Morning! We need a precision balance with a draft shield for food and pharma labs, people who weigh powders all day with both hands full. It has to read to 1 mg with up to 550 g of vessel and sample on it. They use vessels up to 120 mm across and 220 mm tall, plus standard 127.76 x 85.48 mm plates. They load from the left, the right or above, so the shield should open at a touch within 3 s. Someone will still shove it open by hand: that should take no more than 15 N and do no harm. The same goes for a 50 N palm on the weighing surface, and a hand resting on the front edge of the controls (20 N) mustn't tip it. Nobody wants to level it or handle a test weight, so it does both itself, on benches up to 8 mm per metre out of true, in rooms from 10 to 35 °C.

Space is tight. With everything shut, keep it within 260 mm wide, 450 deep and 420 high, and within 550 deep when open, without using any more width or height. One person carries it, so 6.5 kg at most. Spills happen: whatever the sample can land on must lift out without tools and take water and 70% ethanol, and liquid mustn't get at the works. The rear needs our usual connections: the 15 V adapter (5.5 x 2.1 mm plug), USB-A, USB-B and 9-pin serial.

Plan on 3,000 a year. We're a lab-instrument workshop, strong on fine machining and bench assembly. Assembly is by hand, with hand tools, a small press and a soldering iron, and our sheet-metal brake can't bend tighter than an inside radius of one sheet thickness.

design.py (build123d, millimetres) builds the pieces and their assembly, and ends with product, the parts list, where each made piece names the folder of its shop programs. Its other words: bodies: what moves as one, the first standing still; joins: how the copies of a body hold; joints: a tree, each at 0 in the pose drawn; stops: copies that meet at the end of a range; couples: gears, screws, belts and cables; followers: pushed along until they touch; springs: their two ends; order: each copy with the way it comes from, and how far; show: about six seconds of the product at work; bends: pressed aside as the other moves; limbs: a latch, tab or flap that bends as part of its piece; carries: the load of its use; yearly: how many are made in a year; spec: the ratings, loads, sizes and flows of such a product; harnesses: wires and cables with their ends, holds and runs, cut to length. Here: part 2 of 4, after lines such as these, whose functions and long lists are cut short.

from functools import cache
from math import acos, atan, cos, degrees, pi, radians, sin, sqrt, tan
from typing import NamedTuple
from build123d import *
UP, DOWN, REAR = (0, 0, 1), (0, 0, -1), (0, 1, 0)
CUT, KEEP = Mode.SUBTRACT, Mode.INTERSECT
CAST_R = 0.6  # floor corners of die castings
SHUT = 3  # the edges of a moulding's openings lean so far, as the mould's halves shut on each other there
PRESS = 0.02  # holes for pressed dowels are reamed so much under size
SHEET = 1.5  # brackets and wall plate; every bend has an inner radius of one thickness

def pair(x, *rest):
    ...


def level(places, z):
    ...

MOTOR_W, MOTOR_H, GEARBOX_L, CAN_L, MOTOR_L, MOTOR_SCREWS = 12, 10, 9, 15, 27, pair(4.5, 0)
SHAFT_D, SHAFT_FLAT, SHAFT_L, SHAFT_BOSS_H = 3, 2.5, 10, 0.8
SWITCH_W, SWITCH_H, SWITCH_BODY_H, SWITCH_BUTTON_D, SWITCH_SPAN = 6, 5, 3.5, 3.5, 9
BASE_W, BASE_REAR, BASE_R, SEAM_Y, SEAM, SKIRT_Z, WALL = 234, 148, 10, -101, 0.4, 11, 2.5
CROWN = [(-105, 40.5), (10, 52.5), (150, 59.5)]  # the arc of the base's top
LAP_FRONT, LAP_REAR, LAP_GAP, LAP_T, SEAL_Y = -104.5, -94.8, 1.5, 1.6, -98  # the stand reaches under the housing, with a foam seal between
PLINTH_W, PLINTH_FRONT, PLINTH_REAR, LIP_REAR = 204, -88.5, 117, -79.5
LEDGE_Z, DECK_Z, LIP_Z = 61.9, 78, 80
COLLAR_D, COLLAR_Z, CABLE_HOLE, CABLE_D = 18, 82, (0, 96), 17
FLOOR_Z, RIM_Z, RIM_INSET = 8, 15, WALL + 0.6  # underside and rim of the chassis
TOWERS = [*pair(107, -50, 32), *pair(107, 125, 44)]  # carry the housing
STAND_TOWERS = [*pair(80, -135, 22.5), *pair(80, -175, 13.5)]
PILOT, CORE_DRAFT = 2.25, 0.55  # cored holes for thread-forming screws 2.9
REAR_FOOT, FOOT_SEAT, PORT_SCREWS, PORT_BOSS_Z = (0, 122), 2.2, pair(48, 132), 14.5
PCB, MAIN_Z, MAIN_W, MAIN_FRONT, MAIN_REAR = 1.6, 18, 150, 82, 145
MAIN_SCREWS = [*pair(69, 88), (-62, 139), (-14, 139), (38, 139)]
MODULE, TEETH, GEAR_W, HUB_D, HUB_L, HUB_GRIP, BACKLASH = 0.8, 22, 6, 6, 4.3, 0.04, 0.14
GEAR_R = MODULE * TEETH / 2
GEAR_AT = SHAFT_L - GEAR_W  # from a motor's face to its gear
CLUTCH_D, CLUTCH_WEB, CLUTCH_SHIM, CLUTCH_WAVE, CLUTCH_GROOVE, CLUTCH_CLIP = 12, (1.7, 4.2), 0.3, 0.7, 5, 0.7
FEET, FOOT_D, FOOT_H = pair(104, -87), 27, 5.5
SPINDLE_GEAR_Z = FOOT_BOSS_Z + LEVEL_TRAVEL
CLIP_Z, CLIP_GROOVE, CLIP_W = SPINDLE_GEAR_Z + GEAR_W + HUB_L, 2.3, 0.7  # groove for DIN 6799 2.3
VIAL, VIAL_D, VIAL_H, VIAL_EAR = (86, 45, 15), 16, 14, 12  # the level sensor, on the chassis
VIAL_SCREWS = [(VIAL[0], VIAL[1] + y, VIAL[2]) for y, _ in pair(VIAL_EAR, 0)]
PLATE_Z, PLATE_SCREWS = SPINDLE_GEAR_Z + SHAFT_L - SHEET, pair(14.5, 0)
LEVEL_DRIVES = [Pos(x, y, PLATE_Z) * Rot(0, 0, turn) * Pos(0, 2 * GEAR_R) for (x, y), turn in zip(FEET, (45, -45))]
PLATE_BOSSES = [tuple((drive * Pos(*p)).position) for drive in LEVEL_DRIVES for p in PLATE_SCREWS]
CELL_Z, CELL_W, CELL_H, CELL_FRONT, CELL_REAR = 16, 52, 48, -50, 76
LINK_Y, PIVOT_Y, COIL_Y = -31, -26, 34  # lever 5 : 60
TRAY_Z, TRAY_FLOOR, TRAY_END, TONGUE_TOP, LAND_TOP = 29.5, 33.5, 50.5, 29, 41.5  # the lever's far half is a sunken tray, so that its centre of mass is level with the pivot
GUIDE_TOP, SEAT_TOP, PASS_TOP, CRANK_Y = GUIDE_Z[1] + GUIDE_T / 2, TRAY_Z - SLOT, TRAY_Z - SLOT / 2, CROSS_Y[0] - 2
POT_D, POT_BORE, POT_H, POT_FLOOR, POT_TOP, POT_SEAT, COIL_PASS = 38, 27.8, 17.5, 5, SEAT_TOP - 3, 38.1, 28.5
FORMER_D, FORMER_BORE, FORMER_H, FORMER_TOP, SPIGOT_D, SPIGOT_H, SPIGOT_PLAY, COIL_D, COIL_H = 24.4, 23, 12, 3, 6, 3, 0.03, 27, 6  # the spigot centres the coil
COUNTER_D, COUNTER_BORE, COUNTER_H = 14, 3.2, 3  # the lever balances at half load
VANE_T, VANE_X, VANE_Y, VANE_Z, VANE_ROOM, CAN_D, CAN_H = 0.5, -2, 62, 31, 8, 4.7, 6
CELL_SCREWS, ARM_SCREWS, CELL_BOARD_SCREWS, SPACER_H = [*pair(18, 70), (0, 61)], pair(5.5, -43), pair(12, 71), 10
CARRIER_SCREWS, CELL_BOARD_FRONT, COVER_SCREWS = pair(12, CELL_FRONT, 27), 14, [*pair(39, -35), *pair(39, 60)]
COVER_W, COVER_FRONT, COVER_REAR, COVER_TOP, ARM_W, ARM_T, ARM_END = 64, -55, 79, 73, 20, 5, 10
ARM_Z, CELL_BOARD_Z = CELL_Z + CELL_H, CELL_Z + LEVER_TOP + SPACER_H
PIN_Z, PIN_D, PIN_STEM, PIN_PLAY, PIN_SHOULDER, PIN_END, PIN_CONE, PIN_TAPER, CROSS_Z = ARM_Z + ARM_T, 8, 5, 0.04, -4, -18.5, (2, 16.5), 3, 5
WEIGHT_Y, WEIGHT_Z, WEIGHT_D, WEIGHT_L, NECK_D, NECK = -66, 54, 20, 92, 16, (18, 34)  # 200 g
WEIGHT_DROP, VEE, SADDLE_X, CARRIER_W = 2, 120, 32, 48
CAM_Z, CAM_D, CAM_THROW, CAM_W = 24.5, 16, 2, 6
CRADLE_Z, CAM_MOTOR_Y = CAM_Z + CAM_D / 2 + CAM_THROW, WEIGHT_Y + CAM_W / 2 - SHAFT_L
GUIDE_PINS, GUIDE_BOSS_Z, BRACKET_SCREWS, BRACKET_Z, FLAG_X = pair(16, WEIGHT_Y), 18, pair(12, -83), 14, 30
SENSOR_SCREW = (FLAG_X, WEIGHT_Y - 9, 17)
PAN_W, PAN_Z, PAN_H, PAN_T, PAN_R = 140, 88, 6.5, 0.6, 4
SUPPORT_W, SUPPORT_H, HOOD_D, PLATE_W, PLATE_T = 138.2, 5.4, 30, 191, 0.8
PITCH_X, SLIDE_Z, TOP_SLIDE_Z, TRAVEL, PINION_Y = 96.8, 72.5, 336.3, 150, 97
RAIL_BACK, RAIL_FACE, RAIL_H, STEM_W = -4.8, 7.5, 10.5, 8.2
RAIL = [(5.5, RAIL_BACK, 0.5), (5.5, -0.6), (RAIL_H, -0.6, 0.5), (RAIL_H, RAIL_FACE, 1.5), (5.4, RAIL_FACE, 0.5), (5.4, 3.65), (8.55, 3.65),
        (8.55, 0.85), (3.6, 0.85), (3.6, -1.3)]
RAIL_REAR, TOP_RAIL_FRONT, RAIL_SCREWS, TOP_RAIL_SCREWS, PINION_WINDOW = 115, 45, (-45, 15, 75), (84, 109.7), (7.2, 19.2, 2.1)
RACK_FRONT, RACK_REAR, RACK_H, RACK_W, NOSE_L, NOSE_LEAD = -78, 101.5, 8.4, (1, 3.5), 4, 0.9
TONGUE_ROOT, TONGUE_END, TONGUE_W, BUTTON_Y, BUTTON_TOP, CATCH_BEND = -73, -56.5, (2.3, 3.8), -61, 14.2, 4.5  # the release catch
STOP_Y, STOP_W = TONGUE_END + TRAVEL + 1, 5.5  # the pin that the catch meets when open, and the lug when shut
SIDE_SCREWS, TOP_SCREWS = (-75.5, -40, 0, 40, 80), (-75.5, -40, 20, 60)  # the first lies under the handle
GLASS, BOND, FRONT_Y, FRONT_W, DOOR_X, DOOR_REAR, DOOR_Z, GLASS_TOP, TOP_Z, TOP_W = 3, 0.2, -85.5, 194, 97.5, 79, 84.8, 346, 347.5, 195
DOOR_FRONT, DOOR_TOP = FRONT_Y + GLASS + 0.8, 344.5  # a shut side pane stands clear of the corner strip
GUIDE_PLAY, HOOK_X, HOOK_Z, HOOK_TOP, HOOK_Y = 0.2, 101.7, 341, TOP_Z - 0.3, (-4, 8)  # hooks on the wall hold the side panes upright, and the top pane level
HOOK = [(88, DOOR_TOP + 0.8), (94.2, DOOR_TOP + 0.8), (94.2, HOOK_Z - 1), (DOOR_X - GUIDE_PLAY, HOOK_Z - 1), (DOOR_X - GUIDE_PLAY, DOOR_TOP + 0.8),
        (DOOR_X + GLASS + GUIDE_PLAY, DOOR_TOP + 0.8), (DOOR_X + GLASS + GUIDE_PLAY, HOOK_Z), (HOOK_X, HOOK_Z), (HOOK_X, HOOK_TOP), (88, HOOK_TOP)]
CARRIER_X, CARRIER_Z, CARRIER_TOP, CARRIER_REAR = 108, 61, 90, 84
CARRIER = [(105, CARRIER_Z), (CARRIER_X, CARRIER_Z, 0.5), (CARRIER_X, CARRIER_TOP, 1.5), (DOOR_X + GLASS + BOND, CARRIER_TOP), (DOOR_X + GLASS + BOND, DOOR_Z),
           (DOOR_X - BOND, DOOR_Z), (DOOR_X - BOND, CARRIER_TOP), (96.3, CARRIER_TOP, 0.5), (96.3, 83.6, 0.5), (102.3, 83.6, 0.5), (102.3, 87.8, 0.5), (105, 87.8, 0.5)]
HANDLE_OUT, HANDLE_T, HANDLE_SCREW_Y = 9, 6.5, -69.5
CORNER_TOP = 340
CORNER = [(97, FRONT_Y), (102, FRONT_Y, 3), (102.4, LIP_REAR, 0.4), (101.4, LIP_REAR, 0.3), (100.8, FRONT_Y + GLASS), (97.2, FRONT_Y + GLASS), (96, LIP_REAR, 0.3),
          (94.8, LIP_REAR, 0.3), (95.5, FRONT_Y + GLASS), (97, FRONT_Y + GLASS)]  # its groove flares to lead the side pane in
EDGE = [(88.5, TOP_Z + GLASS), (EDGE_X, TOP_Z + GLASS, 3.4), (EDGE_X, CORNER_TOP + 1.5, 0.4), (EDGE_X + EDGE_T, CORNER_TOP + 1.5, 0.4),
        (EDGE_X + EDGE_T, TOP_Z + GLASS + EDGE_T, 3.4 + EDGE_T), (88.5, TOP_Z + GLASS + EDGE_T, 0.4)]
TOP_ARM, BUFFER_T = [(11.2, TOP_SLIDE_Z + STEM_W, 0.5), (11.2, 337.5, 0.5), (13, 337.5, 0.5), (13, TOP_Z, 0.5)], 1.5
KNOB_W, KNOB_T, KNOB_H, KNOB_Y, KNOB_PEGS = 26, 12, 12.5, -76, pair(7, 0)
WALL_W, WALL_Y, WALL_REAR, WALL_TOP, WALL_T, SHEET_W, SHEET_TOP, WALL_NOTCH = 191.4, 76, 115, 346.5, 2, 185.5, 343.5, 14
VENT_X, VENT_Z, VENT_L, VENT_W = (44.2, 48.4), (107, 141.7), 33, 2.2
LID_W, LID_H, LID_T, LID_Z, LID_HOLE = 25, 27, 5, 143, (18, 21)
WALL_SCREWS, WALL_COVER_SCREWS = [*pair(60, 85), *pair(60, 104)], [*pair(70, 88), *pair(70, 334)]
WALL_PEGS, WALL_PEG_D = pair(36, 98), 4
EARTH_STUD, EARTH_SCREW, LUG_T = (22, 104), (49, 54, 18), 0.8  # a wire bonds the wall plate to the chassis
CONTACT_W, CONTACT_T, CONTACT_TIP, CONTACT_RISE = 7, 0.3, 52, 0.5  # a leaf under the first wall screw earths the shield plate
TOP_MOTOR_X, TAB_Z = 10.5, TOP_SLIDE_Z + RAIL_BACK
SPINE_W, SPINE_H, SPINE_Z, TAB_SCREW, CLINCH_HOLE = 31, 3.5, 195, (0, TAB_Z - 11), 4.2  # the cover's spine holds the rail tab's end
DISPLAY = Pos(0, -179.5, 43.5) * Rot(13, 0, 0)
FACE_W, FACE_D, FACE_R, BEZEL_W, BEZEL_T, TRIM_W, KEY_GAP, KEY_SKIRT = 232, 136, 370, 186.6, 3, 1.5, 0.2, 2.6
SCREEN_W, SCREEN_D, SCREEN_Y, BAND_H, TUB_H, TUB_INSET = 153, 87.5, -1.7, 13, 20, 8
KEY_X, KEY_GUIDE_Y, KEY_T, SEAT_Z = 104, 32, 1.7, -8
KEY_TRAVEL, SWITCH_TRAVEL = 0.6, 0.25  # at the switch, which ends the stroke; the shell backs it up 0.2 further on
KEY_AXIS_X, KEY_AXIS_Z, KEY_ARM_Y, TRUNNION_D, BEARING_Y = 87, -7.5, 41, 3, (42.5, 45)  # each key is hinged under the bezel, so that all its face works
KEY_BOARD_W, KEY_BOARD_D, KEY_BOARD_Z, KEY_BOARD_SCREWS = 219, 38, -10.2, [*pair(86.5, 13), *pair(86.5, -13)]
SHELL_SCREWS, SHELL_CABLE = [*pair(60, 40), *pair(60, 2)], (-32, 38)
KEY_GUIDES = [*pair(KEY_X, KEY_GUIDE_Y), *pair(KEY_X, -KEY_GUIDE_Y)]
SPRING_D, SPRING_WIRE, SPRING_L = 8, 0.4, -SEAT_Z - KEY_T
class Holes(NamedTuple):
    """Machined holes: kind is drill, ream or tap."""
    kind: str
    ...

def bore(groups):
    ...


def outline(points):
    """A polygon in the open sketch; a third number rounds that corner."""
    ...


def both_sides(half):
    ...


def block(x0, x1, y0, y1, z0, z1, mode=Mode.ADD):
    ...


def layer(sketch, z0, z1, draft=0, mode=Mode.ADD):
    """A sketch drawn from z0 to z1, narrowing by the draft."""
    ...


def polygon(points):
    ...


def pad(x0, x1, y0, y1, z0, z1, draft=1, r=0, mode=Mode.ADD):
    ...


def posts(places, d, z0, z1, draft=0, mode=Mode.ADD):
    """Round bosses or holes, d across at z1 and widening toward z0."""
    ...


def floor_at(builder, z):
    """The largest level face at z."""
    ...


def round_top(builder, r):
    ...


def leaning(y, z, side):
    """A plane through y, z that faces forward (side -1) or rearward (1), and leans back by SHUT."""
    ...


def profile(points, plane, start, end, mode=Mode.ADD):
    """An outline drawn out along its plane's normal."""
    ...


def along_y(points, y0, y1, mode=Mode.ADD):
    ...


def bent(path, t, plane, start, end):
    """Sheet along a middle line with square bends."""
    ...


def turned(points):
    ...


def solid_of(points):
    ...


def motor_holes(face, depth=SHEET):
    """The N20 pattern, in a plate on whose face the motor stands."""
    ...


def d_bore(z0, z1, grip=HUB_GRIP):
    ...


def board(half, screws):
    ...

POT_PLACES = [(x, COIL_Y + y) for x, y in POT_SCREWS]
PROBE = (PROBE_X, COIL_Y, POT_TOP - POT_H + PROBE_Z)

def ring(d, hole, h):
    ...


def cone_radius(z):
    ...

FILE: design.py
def make_cell_cover():
    x, top, foot, corner = COVER_W / 2 - 0.5, COVER_TOP - 0.5, CELL_Z + 0.5, COVER_TOP - 3
    front, rear = COVER_FRONT + 0.5, COVER_REAR - 0.5
    with BuildPart() as cover:
        bent(both_sides([(COVER_SCREWS[0][0] + 5, foot), (x, foot), (x, top)]), 1, Plane.XZ, -COVER_REAR, -COVER_FRONT)
        for y in (front, rear):
            block(-COVER_W, COVER_W, y - 1.5, y + 1.5, corner, COVER_TOP, CUT)
            block(0.7 - x, x - 0.7, y - 0.5, y + 0.5, CELL_Z, corner)
        bent([(front, CELL_Z), (front, top), (rear, top), (rear, CELL_Z)], 1, Plane.YZ, 1.5 - x, x - 1.5)
        for arm, _ in pair((CARRIER_W - SHEET) / 2, 0):  # the weight carrier's arms pass here
            block(arm - 1.75, arm + 1.75, front - 1, front + 1, CELL_Z, CELL_Z + CARRIER_SCREWS[0][2] + 5, CUT)
        block(-6.5, 6.5, rear - 4, rear + 1, CELL_BOARD_Z + 0.5, COVER_TOP, CUT)  # the plug fills this
        posts([(0, 0)], COLLAR_D - 2, COVER_TOP - 1, COVER_TOP, mode=CUT)
        posts(COVER_SCREWS, 3.4, CELL_Z, CELL_Z + 1, mode=CUT)
    return cover.part


# ---- Calibration unit

def vee(z):
    """The notch in which the weight's neck lies when its axis is at z."""
    apex, rise = z - NECK_D / 2 / sin(radians(VEE / 2)), 20 / tan(radians(VEE / 2))
    profile([(WEIGHT_Y, apex), (WEIGHT_Y + 20, apex + rise), (WEIGHT_Y - 20, apex + rise)], Plane.YZ, -WEIGHT_L, WEIGHT_L, CUT)


WEIGHT = [(WEIGHT_D / 2, NECK[0]), (NECK_D / 2, NECK[0]), (NECK_D / 2, NECK[1]), (WEIGHT_D / 2, NECK[1] + 2), (WEIGHT_D / 2, WEIGHT_L / 2 - 1), (WEIGHT_D / 2 - 1, WEIGHT_L / 2)]


def make_weight():
    return solid_of([*[(r, -z) for r, z in WEIGHT[::-1]], *WEIGHT])


def make_weight_carrier():
    x, z = (CARRIER_W - SHEET) / 2, CELL_Z + CARRIER_SCREWS[0][2]
    with BuildPart() as carrier:
        bent(both_sides([(x, WEIGHT_Y - 9), (x, CELL_FRONT - SHEET / 2)]), SHEET, Plane.XY, z - 4.5, z + 4)
        vee(WEIGHT_Z - WEIGHT_DROP)
        bore([Holes("drill", 3.4, SHEET, [(x, y - SHEET, z) for x, y, _ in CARRIER_SCREWS], REAR)])
    return carrier.part


def make_cradle():
    with BuildSketch() as slot:
        SlotOverall(5.2, 4.5)
    with BuildPart() as cradle:
        for x, _ in pair(SADDLE_X, 0):
            pad(x - 1.3, x + 1.3, WEIGHT_Y - 6.5, WEIGHT_Y + 6.5, CRADLE_Z + 2, WEIGHT_Z - 5.5, 0.6)
        vee(WEIGHT_Z)
        pad(-NECK[1], NECK[1], WEIGHT_Y - 7, WEIGHT_Y + 7, CRADLE_Z, CRADLE_Z + 2.5, 2, 0.5)
        posts(GUIDE_PINS, 8, CRADLE_Z, CRADLE_Z - 11, 1)
        posts(GUIDE_PINS[:1], 4.2, CRADLE_Z - 11, CRADLE_Z + 2.5, CORE_DRAFT, CUT)
        x, y = GUIDE_PINS[1]
        layer(Pos(x, y) * slot.sketch, CRADLE_Z - 11, CRADLE_Z + 2.5, CORE_DRAFT, CUT)  # a slot takes up the pins' spacing
        pad(-4, 4, y + CAM_W / 2 + 0.6, y + CAM_W / 2 + 2.4, CRADLE_Z, CRADLE_Z - 4)  # keeps the cam on its shaft
        pad(FLAG_X - 0.9, FLAG_X + 0.9, WEIGHT_Y - 3, WEIGHT_Y + 3, CRADLE_Z, CRADLE_Z - 8.5)  # flag for the position sensor
    return cradle.part


def make_cam():
    with BuildPart() as cam:
        posts([(0, CAM_THROW)], CAM_D, 0, CAM_W)
        posts([(0, CAM_THROW)], CAM_D - 4, 0, 2, 3, CUT)
        posts([(0, CAM_THROW)], CAM_D - 4, CAM_W, CAM_W - 2, 3, CUT)
        posts([(0, 0)], HUB_D, 2, 0, 1)
        posts([(0, 0)], HUB_D, CAM_W - 2, CAM_W, 1)
        d_bore(0, CAM_W)
    return cam.part


CAM_DRIVE = Plane((0, CAM_MOTOR_Y, CAM_Z), x_dir=(-1, 0, 0), z_dir=REAR).location


def make_cam_bracket():
    y, z = CAM_MOTOR_Y + SHEET / 2, BRACKET_Z + SHEET / 2
    with BuildPart() as bracket:
        bent([(BRACKET_SCREWS[0][1] - 5, z), (y, z), (y, CAM_Z + 5.5)], SHEET, Plane.YZ, -17, 17)
        motor_holes(CAM_DRIVE)
        posts(BRACKET_SCREWS, 3.4, BRACKET_Z, BRACKET_Z + SHEET, mode=CUT)
    return bracket.part


# ---- Pan

def pan_body(inset):
    half = PAN_W / 2 - inset
    with BuildPart() as body:
        pad(-half, half, -half, half, -PAN_H, -inset, 0, PAN_R - inset)
        round_top(body, 3 * PAN_T - inset)
    return body.part


def make_pan():
    with BuildPart() as pan:
        add(pan_body(0))
        add(pan_body(PAN_T), mode=CUT)
    return pan.part


SUPPORT_Z, SPOKE, BUMPER_GAP = PAN_Z - PAN_T, 3.5, 1.5


def support_openings(mode=Mode.ADD):
    half, hood = SUPPORT_W / 2 - 3.2, HOOD_D / 2 + 1
    with BuildSketch(Plane.XY.offset(-SUPPORT_H)) as opening:
        outline([(hood, SPOKE - hood, 2), (half, SPOKE - half, 2), (half, half - SPOKE, 2), (hood, hood - SPOKE, 2)])
    one = extrude(opening.sketch, SUPPORT_H, taper=4.5, mode=Mode.PRIVATE)
    with PolarLocations(0, 4):
        add(one, mode=mode)


HUB_END = PIN_Z + CROSS_Z - 2 - SUPPORT_Z


def pan_support(stock):
    half = SUPPORT_W / 2
    with BuildPart() as support:
        pad(-half, half, -half, half, -1.2, -SUPPORT_H, 3, PAN_R - 0.5)
        pad(-half, half, -half, half, -1.2, 0, 40, PAN_R - 0.5)
        support_openings(CUT)
        pad(-HOOD_D / 2 + 2, HOOD_D / 2 - 2, -HOOD_D / 2 + 2, HOOD_D / 2 - 2, -SUPPORT_H, -2.5, 5, 2, CUT)  # hood over the housing's collar
        posts([(0, 0)], 12.6, -2.5, HUB_END, 1.6)
        posts([*pair(half - 4, half - 4), *pair(half - 4, 4 - half)], 3, -SUPPORT_H, DECK_Z + PLATE_T + BUMPER_GAP - SUPPORT_Z, 5)  # overload bumpers
        fillet(floor_at(support, -2.5).edges(), CAST_R)
        posts([(0, 0)], 2 * (cone_radius(SUPPORT_Z - PIN_Z) - stock), HUB_END, 0, PIN_TAPER, CUT)
        for plane in (Plane.YZ, Plane.XZ):  # two slots with lead-ins take the cross pin, whichever way the support is put on
            profile(both_sides([(2.3, HUB_END), (1.2, HUB_END + 1.3), (1.05, HUB_END + 3.7)]), plane, -8, 8, CUT)
    return support.part


def make_pan_support():
    return pan_support(0)


PLATE_REAR, PLATE_TAB_W, PLATE_TAB_H, PLATE_TAB_Y, PLATE_HOOK = WALL_Y - 0.8, 20, 7, 52, 8  # a hook under the pan to lift it by


def make_shield_plate():
    x, y, top = PLATE_TAB_W / 2, PLATE_TAB_Y - PLATE_TAB_H + PLATE_T, PLATE_TAB_H - PLATE_T / 2
    with BuildPart() as plate:
        pad(-PLATE_W / 2, PLATE_W / 2, LIP_REAR + 0.5, PLATE_REAR, 0, PLATE_T, 0, 2)
        block(-x - 1, x + 1, y - 2, PLATE_REAR, 0, PLATE_T, CUT)
        bent([(y - 4, PLATE_T / 2), (y, PLATE_T / 2), (PLATE_TAB_Y, top), (PLATE_TAB_Y + PLATE_HOOK, top)], PLATE_T, Plane.YZ, -x, x)
        posts([(0, 0)], COLLAR_D + 4.8, 0, PLATE_T, mode=CUT)
    return plate.part


def make_earth_spring():
    """Drawn free: the shield plate presses its tip flat."""
    y = WALL_SCREWS[0][1]
    with BuildPart() as leaf:
        bent([(y + CONTACT_W / 2, CONTACT_T / 2), (CONTACT_TIP + 3, CONTACT_T / 2), (CONTACT_TIP, CONTACT_T / 2 + CONTACT_RISE)], CONTACT_T, Plane.YZ, -CONTACT_W / 2, CONTACT_W / 2)
        posts([(0, y)], 3.4, 0, CONTACT_T, mode=CUT)
    return leaf.part


# ---- Doors

def stop_hole():
    return Holes("ream", 2 - PRESS, 2 * RAIL_H, [(RAIL_H, STOP_Y, STOP_W)], (-1, 0, 0))


SIDE_RAIL_HOLES = [Holes("tap", 3, 3.5, [(0, y, RAIL_BACK) for y in RAIL_SCREWS], UP), stop_hole()]
TOP_RAIL_HOLES = [Holes("tap", 2.5, 3.5, [(0, y, RAIL_BACK) for y in TOP_RAIL_SCREWS], UP), stop_hole()]


def rail(front, holes):
    w, l, r = PINION_WINDOW
    with BuildPart() as piece:
        along_y(both_sides(RAIL), front, RAIL_REAR)
        pad(-w / 2, w / 2, PINION_Y - l / 2, PINION_Y + l / 2, RAIL_BACK, 0, 0, r, CUT)
        bore(holes)
    return piece.part


def make_side_rail():
    return rail(RACK_FRONT, SIDE_RAIL_HOLES)


def make_top_rail():
    return rail(TOP_RAIL_FRONT, TOP_RAIL_HOLES)


@cache
def make_rack():
    """Slider, rack and release catch of a door."""
    (back, face), (under, over) = RACK_W, TONGUE_W
    step, lean = pi * MODULE, tan(radians(20))
    root, tip = (step / 2 - BACKLASH) / 2 + back * lean, (step / 2 - BACKLASH) / 2 - MODULE * lean
    teeth = [PINION_Y + (k + 0.5) * step for k in range(-int((TRAVEL + 2) / step), 1)]
    with BuildPart() as rack:
        profile([(RACK_FRONT, back + NOSE_LEAD), (RACK_FRONT + NOSE_L, back), (RACK_REAR, back), (RACK_REAR, face), (RACK_FRONT + NOSE_L, face), (RACK_FRONT, face - NOSE_LEAD)],
                Plane.YZ, -RACK_H, RACK_H)  # the nose finds the rail's mouth
        profile(both_sides([(RACK_H - 1.2, RACK_FRONT), (RACK_H, RACK_FRONT + NOSE_L), (RACK_H, RACK_REAR)]), Plane.XY, back, face, KEEP)
        block(-6, 6, TONGUE_ROOT, TONGUE_END + 1.2, back, face, CUT)
        with BuildSketch(Plane.YZ):
            with Locations(*[(y, 0) for y in teeth]):
                Polygon((-root, back), (-tip, -MODULE), (tip, -MODULE), (root, back), align=None)
        extrude(amount=GEAR_W / 2, both=True)
        profile([(TONGUE_ROOT - 1, under), (TONGUE_END, under), (TONGUE_END, STOP_W), (TONGUE_END - 0.8, STOP_W), (BUTTON_Y, over), (TONGUE_ROOT, over),
                 (TONGUE_ROOT - 1, face)], Plane.YZ, -5, 5)
        block(-5, 5, STOP_Y + 1, STOP_Y + 3.5, face, STOP_W + 0.9)  # the lug
        posts([(0, BUTTON_Y)], 4.6, face, BUTTON_TOP, 0.6)
        posts([(0, BUTTON_Y)], 2, under, BUTTON_TOP - 1.5, CORE_DRAFT, CUT)
        places = [(0, y) for y in sorted({*SIDE_SCREWS, *TOP_SCREWS})]
        posts(places, 4.6, under, STEM_W, 1)
        posts(places, 1.8, STEM_W, 2.4, mode=CUT)
    return rack.part


def slide_holes(screws, face, place, along, depth):
    """Holes for a rack's screws and button in the wall that carries it."""
    return [Holes("drill", 2.4, depth, [place(y, face) for y in screws], along, sink=4.2), Holes("drill", 7, depth, [place(BUTTON_Y, face)], along)]


HANDLE_Z = (CARRIER_Z + CARRIER_TOP) / 2


def carrier_holes(side):
    inward, depth = (-side, 0, 0), CARRIER_X - PITCH_X - STEM_W
    return [*slide_holes(SIDE_SCREWS, side * CARRIER_X, lambda y, x: (x, y, SLIDE_Z), inward, depth),
            Holes("tap", 2, depth, [(side * CARRIER_X, HANDLE_SCREW_Y, HANDLE_Z)], inward)]


def carrier(side):
    with BuildPart() as piece:
        along_y([(side * x, *rest) for x, *rest in CARRIER], RACK_FRONT, CARRIER_REAR)
        bore(carrier_holes(side))
    return piece.part


def make_right_carrier():
    return carrier(1)


def make_left_carrier():
    return carrier(-1)


def handle_pocket(mode=Mode.ADD):
    half = (CARRIER_TOP - CARRIER_Z) / 2 - 2
    pad(-half, half, LIP_REAR + 2, LIP_REAR + HANDLE_T - 2, 0, HANDLE_OUT - 2, mode=mode)


def make_side_handle():
    half = (CARRIER_TOP - CARRIER_Z) / 2
    with BuildPart() as handle:
        pad(-half, half, LIP_REAR, LIP_REAR + HANDLE_T, 0, HANDLE_OUT, r=0.8)
        round_top(handle, 0.6)
        pad(-6, 6, LIP_REAR + HANDLE_T - 1, HANDLE_SCREW_Y + 4, 0, 2, 2, 1)
        pad(-half + 0.8, half - 0.8, LIP_REAR, RACK_FRONT, 0, -3, 0.6)  # covers the carrier's end
        handle_pocket(CUT)
        bore([Holes("drill", 2.2, 2, [(0, HANDLE_SCREW_Y, 2)], sink=4.5)])
    return handle.part


PANES = {"front": (FRONT_W, GLASS_TOP - LEDGE_Z), "side": (DOOR_REAR - DOOR_FRONT, DOOR_TOP - DOOR_Z), "top": (TOP_W, DOOR_REAR - FRONT_Y)}
TOP_PANE_HOLES = [*[(TOP_W / 2 + x, KNOB_Y - FRONT_Y, 4) for x, _ in KNOB_PEGS], (TOP_W / 2, BUTTON_Y - FRONT_Y, 12)]


def pane(name, holes=()):
    with BuildPart() as glass:
        block(0, PANES[name][0], 0, PANES[name][1], 0, GLASS)
        for x, y, d in holes:
            posts([(x, y)], d, 0, GLASS, mode=CUT)
    return glass.part


def make_front_pane():
    return pane("front")


def make_side_pane():
    return pane("side")


def make_top_pane():
    return pane("top", TOP_PANE_HOLES)


CORNER_L, EDGE_L = CORNER_TOP - LIP_Z, DOOR_REAR - FRONT_Y


def make_corner_strip():
    with BuildPart() as strip:
        profile(CORNER, Plane.XY, -CORNER_L / 2, CORNER_L / 2)
    return strip.part


def make_edge_strip():
    with BuildPart() as strip:
        along_y(EDGE, -EDGE_L / 2, EDGE_L / 2)
    return strip.part


TOP_ARM_FRONT, WEB_T = FRONT_Y + GLASS + BUFFER_T, TOP_Z - TOP_SLIDE_Z - STEM_W
TOP_ARM_HOLES = [*slide_holes(TOP_SCREWS, TOP_Z, lambda y, z: (0, y, z), DOWN, WEB_T), Holes("drill", 3.2, WEB_T, [(x, KNOB_Y, TOP_Z) for x, _ in KNOB_PEGS])]


def make_top_arm():
    with BuildPart() as arm:
        along_y(both_sides(TOP_ARM), TOP_ARM_FRONT, DOOR_REAR)
        bore(TOP_ARM_HOLES)
    return arm.part


def knob_room(mode=Mode.ADD):
    pad(-KNOB_W / 2 + 2, KNOB_W / 2 - 2, -KNOB_T / 2 + 2, KNOB_T / 2 - 2, 0, KNOB_H - 2, 1.5, 1, mode)


def make_top_handle():
    with BuildPart() as handle:
        pad(-KNOB_W / 2, KNOB_W / 2, -KNOB_T / 2, KNOB_T / 2, 0, KNOB_H, 1.5, 2.2)
        round_top(handle, 1.5)
        knob_room(CUT)
        posts(KNOB_PEGS, 2.85, KNOB_H - 2, -GLASS - 1.8, 0.6)
    return handle.part


# ---- Rear wall

SIDE_DRIVES = [Plane((x, PINION_Y, DECK_Z + SHEET), x_dir=REAR, z_dir=DOWN).location for x, _ in pair(PITCH_X - GEAR_R, 0)]
TOP_DRIVE = Plane((TOP_MOTOR_X, PINION_Y, TOP_SLIDE_Z - GEAR_R), x_dir=REAR, z_dir=(-1, 0, 0)).location
LIP_Y = WALL_REAR - WALL_T
COVER_NUTS = [*[(x, LIP_Y - SHEET, z) for x, z in WALL_COVER_SCREWS], (TAB_SCREW[0], LIP_Y + SPINE_H - SHEET, TAB_SCREW[1])]
WALL_NUTS = [*[Pos(*p, DECK_Z + SHEET) for p in WALL_SCREWS], *[Pos(p) * Rot(90, 0, 0) for p in COVER_NUTS]]


def make_wall_plate():
    front, rear, low, high = WALL_Y + SHEET / 2, LIP_Y - SHEET / 2, DECK_Z + SHEET / 2, SHEET_TOP - SHEET / 2
    with BuildPart() as wall:
        bent([(rear, low + 15), (rear, low), (front, low), (front, high), (rear, high), (rear, high - 15)], SHEET, Plane.YZ, -SHEET_W / 2, SHEET_W / 2)
        block(-WALL_NOTCH, WALL_NOTCH, 0, WALL_REAR, TAB_Z - 5, WALL_TOP, CUT)
        tab = [(front, TAB_Z - 6), (front, TAB_Z - SHEET / 2), (rear + SPINE_H, TAB_Z - SHEET / 2), (rear + SPINE_H, TAB_Z - 16)]
        bent(tab, SHEET, Plane.YZ, SHEET - WALL_NOTCH, 8.5)  # carries the top rail
        block(-GEAR_W / 2 - 0.8, WALL_NOTCH, PINION_Y - 9.8, PINION_Y + 9.8, TAB_Z - 3, TAB_Z, CUT)
        posts([(0, y) for y in TOP_RAIL_SCREWS], 2.7, TAB_Z - SHEET, TAB_Z, mode=CUT)
        with BuildSketch(Plane.XZ.offset(-WALL_Y)):
            with Locations(*[p for x in VENT_X for z in VENT_Z for p in pair(x, z)]):
                SlotOverall(VENT_L, VENT_W, rotation=90)
            with Locations((0, LID_Z)):
                Rectangle(*LID_HOLE)
        extrude(amount=-SHEET, mode=CUT)
        for drive in SIDE_DRIVES:
            motor_holes(drive)
        posts([CABLE_HOLE], CABLE_D + 4.5, DECK_Z, DECK_Z + SHEET, mode=CUT)
        posts(WALL_PEGS[:1], WALL_PEG_D, DECK_Z, DECK_Z + SHEET, mode=CUT)
        with BuildSketch(Plane.XY.offset(DECK_Z)), Locations(WALL_PEGS[1]):
            SlotOverall(WALL_PEG_D + 1.5, WALL_PEG_D)  # takes up the pegs' spacing
        extrude(amount=SHEET, mode=CUT)
        for x, _ in pair(SHEET_W / 2, 0):  # the rear flanges clear the cover's round corners
            block(x - 1, x + 1, LIP_Y - 6, WALL_REAR, DECK_Z, WALL_TOP, CUT)
        posts([EARTH_STUD], 3, DECK_Z, DECK_Z + SHEET, mode=CUT)
        with Locations(*WALL_NUTS):
            Cylinder(CLINCH_HOLE / 2, 2 * SHEET, mode=CUT)
    return wall.part


def make_drive_bracket():
    x, z = TOP_MOTOR_X - SHEET / 2, TAB_Z - 1.5 * SHEET
    with BuildPart() as bracket:
        for y in TOP_RAIL_SCREWS:
            bent([(-4, z), (x, z), (x, z - 10)], SHEET, Plane.XZ, -y - 3, -y + 3)
        block(TOP_MOTOR_X - SHEET, TOP_MOTOR_X, TOP_RAIL_SCREWS[0], TOP_RAIL_SCREWS[1], z - 10, z - 4)
        block(TOP_MOTOR_X - SHEET, TOP_MOTOR_X, PINION_Y - 8, PINION_Y + 8, z - 10, TAB_Z + 1.5)
        motor_holes(TOP_DRIVE)
        posts([(0, y) for y in TOP_RAIL_SCREWS], 2.7, z - SHEET, z + SHEET, mode=CUT)
    return bracket.part


FACING_REAR = Plane((0, WALL_Y, 0), x_dir=(-1, 0, 0), z_dir=REAR).location  # y is up, z runs rearward

@cache
def wall_room():
    depth, r = LIP_Y - WALL_Y, WALL_T / 2
    with BuildPart() as rebate:  # hidden under the notch's edges, so that they lean
        pad(-WALL_NOTCH - 0.9, WALL_NOTCH + 0.9, TAB_Z, WALL_TOP, 0, depth - r, 0.55)
        split(bisect_by=leaning(WALL_TOP - 0.6, 0, 1), keep=Keep.BOTTOM)
    with BuildPart() as room:
        pad(-WALL_W / 2 + WALL_T, WALL_W / 2 - WALL_T, DECK_Z - 10, WALL_TOP - WALL_T, 0, depth, 0.7, r + 0.6)
        round_top(room, r)
        pad(WALL_T - SPINE_W / 2, SPINE_W / 2 - WALL_T, SPINE_Z + WALL_T, TAB_Z + 0.5, depth, depth + SPINE_H, SHUT, 1)
        add(rebate.part)
        split(bisect_by=leaning(DECK_Z, 0, -1), keep=Keep.BOTTOM)
    return room.part


def make_wall_cover():
    depth = WALL_REAR - WALL_Y
    with BuildPart() as cover:
        pad(-WALL_W / 2, WALL_W / 2, DECK_Z, WALL_TOP, 0, depth, 0.7, 1.6)
        round_top(cover, 1)
        pad(-SPINE_W / 2, SPINE_W / 2, SPINE_Z, TAB_Z - 2, depth, depth + SPINE_H, 0.7, 1)
        for s in (1, -1):
            for end in HOOK_Y:
                layer(polygon([(s * x, z) for x, z in HOOK[::s]]), 0, end, 0.55)
            x = DOOR_X - GUIDE_PLAY - 0.1
            pad(*sorted((s * (x - 5), s * x)), HOOK_Z - 0.9, DOOR_TOP + 0.7, HOOK_Y[1], HOOK_Y[1] + 9, 12)  # leads the pane in from behind
        split(bisect_by=leaning(DECK_Z, 0, -1), keep=Keep.BOTTOM)
        add(wall_room(), mode=CUT)
        pad(-WALL_NOTCH - 0.5, WALL_NOTCH + 0.5, TAB_Z - 2, WALL_TOP + 5, depth, 0, 0.7, mode=CUT)  # the top door's arm runs through
        posts([*WALL_COVER_SCREWS, TAB_SCREW], 3.4, depth - WALL_T, depth + SPINE_H, mode=CUT)
    return cover.part


LATCH_W = 8  # snap legs of the socket cover


def lid_room(mode=Mode.ADD):
    pad(-LID_W / 2 + 1.3, LID_W / 2 - 1.3, -LID_H / 2 + 1.3, LID_H / 2 - 1.3, 0, LID_T - 1.3, mode=mode)


def latch_window(side, mode=Mode.ADD):
    """The gap in the rim outside a snap leg."""
    y, half = LID_HOLE[1] / 2 - 0.05, LATCH_W / 2 + 0.3
    profile([(-half, side * y), (half, side * y), (half + 1, side * (y + 40)), (-half - 1, side * (y + 40))], Plane.XY, -SHEET, LID_T - 1.3, mode)


def make_socket_cover():
    y, x = LID_HOLE[1] / 2 - 0.05, LID_HOLE[0] / 2 - 0.05
    with BuildPart() as lid:
        pad(-LID_W / 2, LID_W / 2, -LID_H / 2, LID_H / 2, 0, LID_T, r=1.2)
        round_top(lid, 0.5)
        lid_room(CUT)
        for s in (1, -1):
            latch_window(s, CUT)
            with BuildPart() as leg:
                profile([(s * y, LID_T - 1), (s * y, -SHEET), (s * (y + 0.45), -SHEET), (s * (y + 0.45), -SHEET - 0.3), (s * (y - 0.2), -SHEET - 2),
                         (s * (y - 0.9), -SHEET - 2), (s * (y - 1), LID_T - 1)], Plane.YZ, -LATCH_W / 2, LATCH_W / 2)
                pad(-LATCH_W / 2, LATCH_W / 2, -LID_H, LID_H, LID_T - 1, -SHEET - 2, mode=KEEP)
            pad(s * x - (s > 0) * 1.1, s * x + (s < 0) * 1.1, -4, 4, LID_T - 1, -SHEET, 0.6)
    return lid.part


# ---- Display

def face_band(inset, x0, x1, front=0, r=0):
    """The stretch of the display's outline from x0 to x1; r rounds its outer corners."""
    edge = lambda x, less: FACE_D / 2 - FACE_R + sqrt((FACE_R - less) ** 2 - x * x)
    with BuildSketch(mode=Mode.PRIVATE) as band:
        with BuildLine():
            near = ThreePointArc(*[(x, -edge(x, inset + front)) for x in (x0, (x0 + x1) / 2, x1)])
            rear = ThreePointArc(*[(x, edge(x, inset)) for x in (x1, (x0 + x1) / 2, x0)])
            Line(near @ 1, rear @ 0)
            Line(rear @ 1, near @ 0)
        make_face()
        if r:
            fillet([v for v in band.vertices() if abs(v.X) > x1 - 0.01], r)
    return band.sketch


SHELL_HOLES = [Holes("tap", 3, 5.2, level(KEY_BOARD_SCREWS, KEY_BOARD_Z), blind=True),
               Holes("tap", 3, 7, level(SHELL_SCREWS, 7 - TUB_H)),
               Holes("drill", 6.8, BAND_H + SEAT_Z, level(KEY_GUIDES, SEAT_Z))]


KEY_CORNERS = [(sx, sy) for sx in (1, -1) for sy in (1, -1)]


@cache
def shell_casting():
    half, wing, floor = BEZEL_W / 2, FACE_W / 2 - KEY_SKIRT, 2 - BAND_H
    with BuildPart() as shell:
        layer(face_band(0, -half, half), -BEZEL_T, -BAND_H, 3)
        layer(face_band(KEY_SKIRT, -wing, wing, r=4.4), -BEZEL_T, -BAND_H, 3)
        layer(face_band(TUB_INSET, 2 - half, half - 2, r=4), -BAND_H, -TUB_H, 3)
        layer(face_band(3, 2.2 - half, half - 2.2, r=2), -BEZEL_T, floor, 3.5, CUT)
        layer(face_band(TUB_INSET + 2.2, 4.2 - half, half - 4.2, r=2), floor, 2 - TUB_H, 4, CUT)
        for turn in (0, 180):
            layer(Rot(0, 0, turn) * face_band(4.6, half, wing - 2, r=2.4), -BEZEL_T, floor, 3.5, CUT)
        pad(-KEY_X, KEY_X, -KEY_BOARD_D / 2 - 1.5, KEY_BOARD_D / 2 + 1.5, -BEZEL_T, floor, 3.5, mode=CUT)
        posts(KEY_BOARD_SCREWS, 7, 2 - TUB_H, KEY_BOARD_Z, 3)
        posts(SHELL_SCREWS, 7, 2 - TUB_H, 7 - TUB_H, 3)
        posts(KEY_GUIDES, 10, floor, SEAT_Z, 3)
        fillet(floor_at(shell, 2 - TUB_H).edges() + floor_at(shell, floor).outer_wire().edges(), CAST_R)
        for sx, sy in KEY_CORNERS:  # a gap for each arm of a key, and a rib with its bearing
            x, (y0, y1), r = sx * KEY_AXIS_X, sorted(sy * y for y in BEARING_Y), TRUNNION_D / 2 + 0.1
            pad(*sorted((sx * (half - 4), sx * (half + 2))), *sorted((sy * (KEY_ARM_Y - 2.5), sy * (KEY_ARM_Y + 1.7))), -BEZEL_T, floor + 0.8, 3.5, mode=CUT)
            pad(*sorted((sx * (KEY_AXIS_X - 4.3), sx * (half - 2))), y0 - 0.7, y1 + 0.7, 2 - TUB_H, -BEZEL_T - 1.5, 3)
            along_y([(x - r - 0.3, -BEZEL_T), (x - r + 0.05, KEY_AXIS_Z - r, r - 0.1), (x + r - 0.05, KEY_AXIS_Z - r, r - 0.1), (x + r + 0.3, -BEZEL_T)], y0 - 1, y1 + 1, CUT)
        posts([SHELL_CABLE], 19, 2 - TUB_H, -TUB_H, 7, CUT)  # the stand's narrower hole keeps the cable off this edge
    return shell.part


def make_display_shell():
    with BuildPart() as shell:
        add(shell_casting())
        bore(SHELL_HOLES)
    return shell.part


def make_bezel():
    with BuildPart() as bezel:
        layer(face_band(0, -BEZEL_W / 2, BEZEL_W / 2, TRIM_W), -BEZEL_T, 0)
        block(-SCREEN_W / 2, SCREEN_W / 2, SCREEN_Y - SCREEN_D / 2, SCREEN_Y + SCREEN_D / 2, -BEZEL_T, 0, CUT)
        for sx, sy in KEY_CORNERS:  # pegs close the keys' bearings and locate the bezel
            x, y = sx * KEY_AXIS_X, sy * sum(BEARING_Y) / 2
            pad(x - TRUNNION_D / 2 - 0.1, x + TRUNNION_D / 2 + 0.1, y - 0.9, y + 0.9, -BEZEL_T, KEY_AXIS_Z + TRUNNION_D / 2 + 0.1)
    return bezel.part


def make_trim():
    with BuildPart() as trim:
        layer(face_band(0, -BEZEL_W / 2, BEZEL_W / 2), -BEZEL_T, 0)
        layer(face_band(0, -FACE_W / 2, FACE_W / 2, TRIM_W), -BEZEL_T, 0, mode=CUT)
    return trim.part


def key_body(top):
    layer(face_band(0, BEZEL_W / 2 + KEY_GAP, FACE_W / 2, r=7), -BAND_H, top, 1)
    x = BEZEL_W / 2 + KEY_GAP  # the open side leans like the shell beside it
    along_y([(x - 1, -BAND_H), (x, -BAND_H), (x + BAND_H * tan(radians(SHUT)), 0), (x - 1, 0)], -FACE_D, FACE_D, CUT)


def make_side_key():
    with BuildPart() as room:
        layer(face_band(1.8, BEZEL_W / 2 - 2, FACE_W / 2 - 1.8, r=5.2), -BAND_H, -KEY_T, 1)
        fillet([e for e in room.faces().sort_by(Axis.Z)[-1].edges() if e.center().X > BEZEL_W / 2], KEY_T / 2)
        for y, _ in pair(KEY_ARM_Y, 0):  # ribs that carry the arms
            pad(BEZEL_W / 2 - 3, KEY_X - 4, y - 0.9, y + 0.9, -KEY_T, KEY_AXIS_Z - 1.8, 0.55, mode=CUT)
    with BuildPart() as key:
        key_body(0)
        fillet([e for e in key.faces().sort_by(Axis.Z)[-1].edges() if e.center().X > BEZEL_W / 2 + 2], 1.2)
        add(room.part, mode=CUT)
        for s in (1, -1):
            block(KEY_AXIS_X - TRUNNION_D / 2 - 0.3, BEZEL_W / 2 + 2, s * KEY_ARM_Y - 0.8, s * KEY_ARM_Y + 0.8, KEY_AXIS_Z - 1.8, KEY_AXIS_Z + 1.8)
            add(Solid.make_cylinder(TRUNNION_D / 2, BEARING_Y[1] + 0.5 - KEY_ARM_Y, Plane((KEY_AXIS_X, s * KEY_ARM_Y, KEY_AXIS_Z), z_dir=(0, s, 0))))
        posts(KEY_GUIDES[::2], 6.05, -KEY_T, -BAND_H, 0.55)
        posts(KEY_GUIDES[::2], PILOT, -BAND_H, -KEY_T, CORE_DRAFT, CUT)
        posts([(KEY_X, 0)], 2.5, -KEY_T, KEY_BOARD_Z + PCB + SWITCH_H + KEY_TRAVEL - SWITCH_TRAVEL, 3)
    return key.part


def make_key_spring():
    return ring(SPRING_D, SPRING_D - 2 * SPRING_WIRE, SPRING_L)


def make_display_board():
    return board([(KEY_BOARD_W / 2, -KEY_BOARD_D / 2), (KEY_BOARD_W / 2, KEY_BOARD_D / 2)], KEY_BOARD_SCREWS)


# ---- Bought parts

@cache
def make_screw(d, length, head, height):
    """Pan or cap head; countersunk if the head has no height."""
    top = [(head / 2 - 0.4, height), (head / 2, height - 0.4), (head / 2, 0), (d / 2, 0)] if height else [(head / 2, 0), (d / 2, (d - head) / 2)]
    with BuildPart() as screw:
        add(solid_of([*top, (d / 2, 0.3 - length), (d / 2 - 0.3, -length)]))
        with BuildSketch(Plane.XY.offset(top[0][1])):
            RegularPolygon(0.33 * d, 6)
        extrude(amount=-0.4 * d, mode=CUT)
    return screw.part


def make_dowel(d, length):
    return solid_of([(0.4 * d, 0), (d / 2, 0.1 * d), (d / 2, length - 0.1 * d), (0.4 * d, length)])


def make_clip(groove, d, t):
    with BuildPart() as clip:
        add(ring(d, groove, t))
        block(0, d, -0.42 * groove, 0.42 * groove, 0, t, CUT)
    return clip.part


def make_set_screw(d, length):
    with BuildPart() as screw:
        add(solid_of([(d / 2, 0), (d / 2, 0.12 * d - length), (0.38 * d, -length)]))
        with BuildSketch():
            RegularPolygon(0.29 * d, 6)
        extrude(amount=-0.6 * d, mode=CUT)
    return screw.part


def make_nut():
    with BuildPart() as nut:
        with BuildSketch():
            RegularPolygon(2.75, 6, major_radius=False)
            Circle(1.5, mode=CUT)
        extrude(amount=2.4)
    return nut.part


def make_wave_washer():
    wave, turns = (CLUTCH_WAVE - 0.15) / 2, [radians(10 * k) for k in range(36)]
    edge = lambda r: Edge.make_spline([(r * cos(a), r * sin(a), wave + wave * cos(3 * a)) for a in turns], periodic=True)
    with BuildPart() as washer:
        extrude(Face.make_surface_from_curves(edge(HUB_D / 2 + 0.2), edge(CLUTCH_D / 2)), amount=0.15, dir=UP)
    return washer.part


def make_level_sensor():
    with BuildPart() as sensor:
        pad(-4, 4, -VIAL_EAR - 4, VIAL_EAR + 4, 0, 2, 0, 3)
        posts([(0, 0)], VIAL_D, 0, VIAL_H)
        posts([(0, y) for y, _ in pair(VIAL_EAR, 0)], 3.2, 0, 2, mode=CUT)
    return sensor.part


def make_tape(length, width, t):
    with BuildPart() as tape:
        block(-length / 2, length / 2, -width / 2, width / 2, 0, t)
    return tape.part


def make_clinch_nut():
    return turned([(1.5, -0.9), (CLINCH_HOLE / 2, -0.9), (CLINCH_HOLE / 2, 0), (3.15, 0), (3.15, 1.5), (1.5, 1.5)])


def make_motor():
    x, y, end = MOTOR_W / 2, MOTOR_H / 2, -GEARBOX_L - CAN_L
    with BuildPart() as motor:
        posts([(0, 0)], MOTOR_W, -GEARBOX_L, end)
        block(-MOTOR_W, MOTOR_W, -y, y, 0, end, KEEP)
        block(-x, x, -y, y, 0, -1.5)  # the gearbox's plates, its posts and a middle gear
        block(-x, x, -y, y, 1 - GEARBOX_L, -GEARBOX_L)
        posts([(x - 1.1, 1.1 - y), (1.1 - x, y - 1.1)], 2, -0.5, 0.5 - GEARBOX_L)
        posts([(-1.8, -1.8)], 5.8, 0.8 - GEARBOX_L, 4 - GEARBOX_L)
        posts([(0, 0)], 4, 0, SHAFT_BOSS_H)
        posts([(0, 0)], SHAFT_D + 0.06, -2, 2, mode=CUT)
        posts(MOTOR_SCREWS, 1.6, -2, 2, mode=CUT)
        posts([(0, 0)], 5, end, end - 1)  # rear bearing
        for terminal, _ in pair(4, 0):
            block(terminal - 0.2, terminal + 0.2, -0.9, 0.9, end, -MOTOR_L)
    return motor.part


def make_motor_shaft():
    with BuildPart() as shaft:
        posts([(0, 0)], SHAFT_D, -4.5, SHAFT_L)
        block(-2, 2, SHAFT_FLAT - SHAFT_D / 2, 2, SHAFT_BOSS_H + 0.2, SHAFT_L, CUT)
        with BuildSketch(Plane.XY.offset(-4.5)):
            Circle(3.3)
            with PolarLocations(3.5, 22):
                Rectangle(0.9, 0.5)  # teeth of the last gear
        extrude(amount=2.8)
    return shaft.part


def make_light_gate(ear):
    with BuildPart() as gate:
        block(-6, 6, -2.5, 2.5, 0, 10)
        block(-1.6, 1.6, -3, 3, 4, 10, CUT)
        block(-4, 4, -ear - 4, 0, 0, 2)
        posts([(0, -ear)], 3.2, 0, 2, mode=CUT)
    return gate.part


def make_rear_foot():
    return turned([(1.65, 0), (7.5, 0), (6.25, -FLOOR_Z, 0.9), (3.4, -FLOOR_Z), (3.4, -FOOT_SEAT), (1.65, -FOOT_SEAT)])


def make_tie_mount():
    with BuildPart() as mount:
        block(-6, 6, -6, 6, 0, 1)
        block(-1.5, 1.5, -3.5, 3.5, 1, 3.6)
        block(-2, 2, -2, 2, 1, 2.6, CUT)
    return mount.part


def make_screen():
    with BuildPart() as screen:
        block(0.1 - SCREEN_W / 2, SCREEN_W / 2 - 0.1, 0.1 - SCREEN_D / 2, SCREEN_D / 2 - 0.1, -BEZEL_T, 0)
        block(-82.5, 82.5, -50, 50, -7.5, -BEZEL_T)
        block(26, 34, 36, 41, -12, -7.5)  # its socket
    return screen.part


def make_switch():
    side, tip, top = SWITCH_W / 2, SWITCH_SPAN / 2, SWITCH_BODY_H
    leg = [(side - 0.3, 1), (side - 0.3, 1.3), (side + 0.7, 1.3), (side + 0.7, 0.3), (tip, 0.3), (tip, 0), (side + 0.4, 0), (side + 0.4, 1)]
    with BuildPart() as body:
        block(-side, side, -side, side, 0, top - 0.4)
        block(0.15 - side, side - 0.15, 0.15 - side, side - 0.15, top - 0.4, top)  # the steel cover and the pegs that rivet it on
        posts([*pair(2.3, 2.3), *pair(2.3, -2.3)], 0.8, top, top + 0.2)
        posts([(0, 0)], SWITCH_BUTTON_D + 0.2, top - 1.3, top, mode=CUT)
        for y, _ in pair(2.25, 0):
            for s in (1, -1):
                along_y([(s * x, z) for x, z in leg], y - 0.35, y + 0.35)
    return body.part


def make_switch_button():
    r = SWITCH_BUTTON_D / 2
    return solid_of([(r, SWITCH_BODY_H - 0.8), (r, SWITCH_H - 0.15), (r - 0.15, SWITCH_H)])


# ---- Places

FLIP, CELL = Rot(0, 180, 0), Pos(0, 0, CELL_Z)
SLIDES = [Pos(PITCH_X, 0, SLIDE_Z) * Rot(0, 90, 0), Pos(-PITCH_X, 0, SLIDE_Z) * Rot(0, -90, 0), Pos(0, 0, TOP_SLIDE_Z)]  # right, left, top
HANDLES = [Pos(s * CARRIER_X, 0, HANDLE_Z) * Rot(0, s * 90, 0) for s in (1, -1)]
DOOR_DRIVES = [*SIDE_DRIVES, TOP_DRIVE]
LEVEL_MOTORS = [drive * Pos(0, 0, SHEET) * FLIP for drive in LEVEL_DRIVES]
MOTORS = [*DOOR_DRIVES, *LEVEL_MOTORS, CAM_DRIVE]
DOOR_SHAFTS = [drive * Rot(0, 0, 90) for drive in DOOR_DRIVES]  # a tooth faces the rack
LEVEL_SHAFTS = [drive * Rot(0, 0, 90) for drive in LEVEL_MOTORS]
SPINDLES = [Pos(x, y, 0) * Rot(0, 0, turn + 90 + 180 / TEETH) for (x, y), turn in zip(FEET, (45, -45))]
PINIONS = [*[shaft * Pos(0, 0, GEAR_AT) for shaft in DOOR_SHAFTS[:2]], DOOR_SHAFTS[2] * Pos(0, 0, TOP_MOTOR_X + GEAR_W / 2) * FLIP]
GEARS = [*[shaft * Pos(0, 0, GEAR_AT) for shaft in LEVEL_SHAFTS], *[spindle * Pos(0, 0, SPINDLE_GEAR_Z) for spindle in SPINDLES]]
CLIPS = [spindle * Pos(0, 0, CLIP_Z) * Rot(0, 0, 90) for spindle in SPINDLES]  # open toward the flat
POT = CELL * Pos(0, COIL_Y, POT_TOP - POT_H)
FORMER = CELL * Pos(0, COIL_Y, TRAY_Z - FORMER_H)
LAMP, DIODE = [CELL * Pos(s * (VANE_ROOM / 2 + 0.5), VANE_Y, VANE_Z) * Rot(0, s * 90, 0) for s in (1, -1)]
THERMISTOR = CELL * Pos(PROBE) * Rot(0, 90, 0)
CROWN_ARC = Edge.make_three_point_arc(*[(0, y, z - WALL - LAP_GAP) for y, z in CROWN])
SEAL_AT = (SEAL_Y - CROWN[0][0]) / CROWN_ARC.length
SEAL = Pos(CROWN_ARC @ SEAL_AT) * Rot(degrees(atan((CROWN_ARC % SEAL_AT).Z)), 0, 0)
BLINDS = [Pos(x, WALL_Y + SHEET, sum(VENT_Z) / 2) * Rot(-90, 0, 0) for x, _ in pair(sum(VENT_X) / 2, 0)]
KEYS = [DISPLAY, DISPLAY * Rot(0, 0, 180)]
SWITCHES = [key * Pos(KEY_X, 0, KEY_BOARD_Z + PCB) * Rot(0, 0, 90) for key in KEYS]
WALL_MOUNTS = [(-58, 300), (-24, 200), (-24, 112), (24, 112)]


def at(places, z, turn=Location(), frame=Location()):
    return [frame * Pos(*p[:2], z) * turn for p in places]


PAN_HEAD, TAPPING = (5.6, 2.4), (5.5, 2.4)
# Motor, coil, pot, handle and rail screws go in with thread locker, which no join names
SCREWS = {  # name: standard, thread, length, head, places
    "Motor screw": ("ISO7045 M1.6x3", 1.6, 3, (3.2, 1.3), [p for m in MOTORS for p in at(MOTOR_SCREWS, SHEET, frame=m)]),
    "Plate screw": ("ISO7045 M3x6", 3, 6, PAN_HEAD, at(PLATE_BOSSES, PLATE_Z + SHEET)),
    "Cell screw": ("ISO4762 M4x16", 4, 16, (7, 4), at(CELL_SCREWS, FLOOR_Z, FLIP)),
    "Pot screw": ("ISO4762 M2.5x8", 2.5, 8, (4.5, 2.5), at(POT_PLACES, SEAT_TOP, frame=CELL)),
    "Coil screw": ("ISO7045 M3x10 brass", 3, 10, PAN_HEAD, at([(0, COIL_Y)], TRAY_FLOOR + VANE_T + COUNTER_H, frame=CELL)),
    "Arm screw": ("ISO7380 M3x10 A4", 3, 10, (5.7, 1.65), at(ARM_SCREWS, PIN_Z)),
    "Carrier screw": ("ISO7380 M3x6 A4", 3, 6, (5.7, 1.65), [CELL * Pos(x, y - SHEET, z) * Rot(90, 0, 0) for x, y, z in CARRIER_SCREWS]),
    "Cell board screw": ("ISO7045 M3x16", 3, 16, PAN_HEAD, at(CELL_BOARD_SCREWS, CELL_BOARD_Z + PCB)),
    "Cover screw": ("ISO7045 M3x6", 3, 6, PAN_HEAD, at(COVER_SCREWS, CELL_Z + 1)),
    "Bracket screw": ("ISO7045 M3x6", 3, 6, PAN_HEAD, at(BRACKET_SCREWS, BRACKET_Z + SHEET)),
    "Sensor screw": ("ISO7045 M3x8", 3, 8, PAN_HEAD, at([SENSOR_SCREW], SENSOR_SCREW[2] + 2)),
    "Level sensor screw": ("ISO7045 M3x8", 3, 8, PAN_HEAD, at(VIAL_SCREWS, VIAL[2] + 2)),
    "Earth screw": ("ISO7045 M3x8", 3, 8, PAN_HEAD, at([EARTH_SCREW], EARTH_SCREW[2] + LUG_T)),
    "Main board screw": ("ISO7045 M3x8", 3, 8, PAN_HEAD, at(MAIN_SCREWS, MAIN_Z + PCB)),
    "Port screw": ("ISO7045 M3x6", 3, 6, PAN_HEAD, at(PORT_SCREWS, FLOOR_Z - 1, FLIP)),
    "Foot screw": ("ISO7045 M3x8", 3, 8, PAN_HEAD, at([REAR_FOOT], FLOOR_Z - FOOT_SEAT, FLIP)),
    "Housing screw": ("TAPPING 2.9x13", 2.9, 13, TAPPING, [Pos(x, y, z - WALL) * FLIP for x, y, z in TOWERS]),
    "Stand screw": ("TAPPING 2.9x9.5", 2.9, 9.5, TAPPING, [Pos(x, y, z - WALL) * FLIP for x, y, z in STAND_TOWERS]),
    "Wall screw": ("ISO7045 M3x8", 3, 8, PAN_HEAD, at(WALL_SCREWS, DECK_Z - WALL - 0.5, FLIP)),
    "Wall cover screw": ("ISO7045 M3x6", 3, 6, PAN_HEAD, [Pos(x, y + SHEET + WALL_T, z) * Rot(-90, 0, 0) for x, y, z in COVER_NUTS]),
    "Rail screw": ("ISO4762 M3x6", 3, 6, (5.5, 3), [p for s in SLIDES[:2] for p in at([(0, y) for y in RAIL_SCREWS], RAIL_BACK - WALL - 0.16, FLIP, s)]),
    "Top rail screw": ("ISO4762 M2.5x6", 2.5, 6, (4.5, 2.5), at([(0, y) for y in TOP_RAIL_SCREWS], TAB_Z - 2 * SHEET, FLIP)),
    "Side rack screw": ("countersunk thread-forming screw 2.2 x 8", 2.2, 8, (4.2, 0), [p for s in SLIDES[:2] for p in at([(0, y) for y in SIDE_SCREWS], CARRIER_X - PITCH_X, frame=s)]),
    "Top rack screw": ("countersunk thread-forming screw 2.2 x 8", 2.2, 8, (4.2, 0), at([(0, y) for y in TOP_SCREWS], TOP_Z)),
    "Handle screw": ("ISO10642 M2x5", 2, 5, (4.5, 0), [handle * Pos(0, HANDLE_SCREW_Y, 2) for handle in HANDLES]),
    "Shell screw": ("ISO7045 M3x8", 3, 8, PAN_HEAD, at(SHELL_SCREWS, -TUB_H - WALL, FLIP, DISPLAY)),
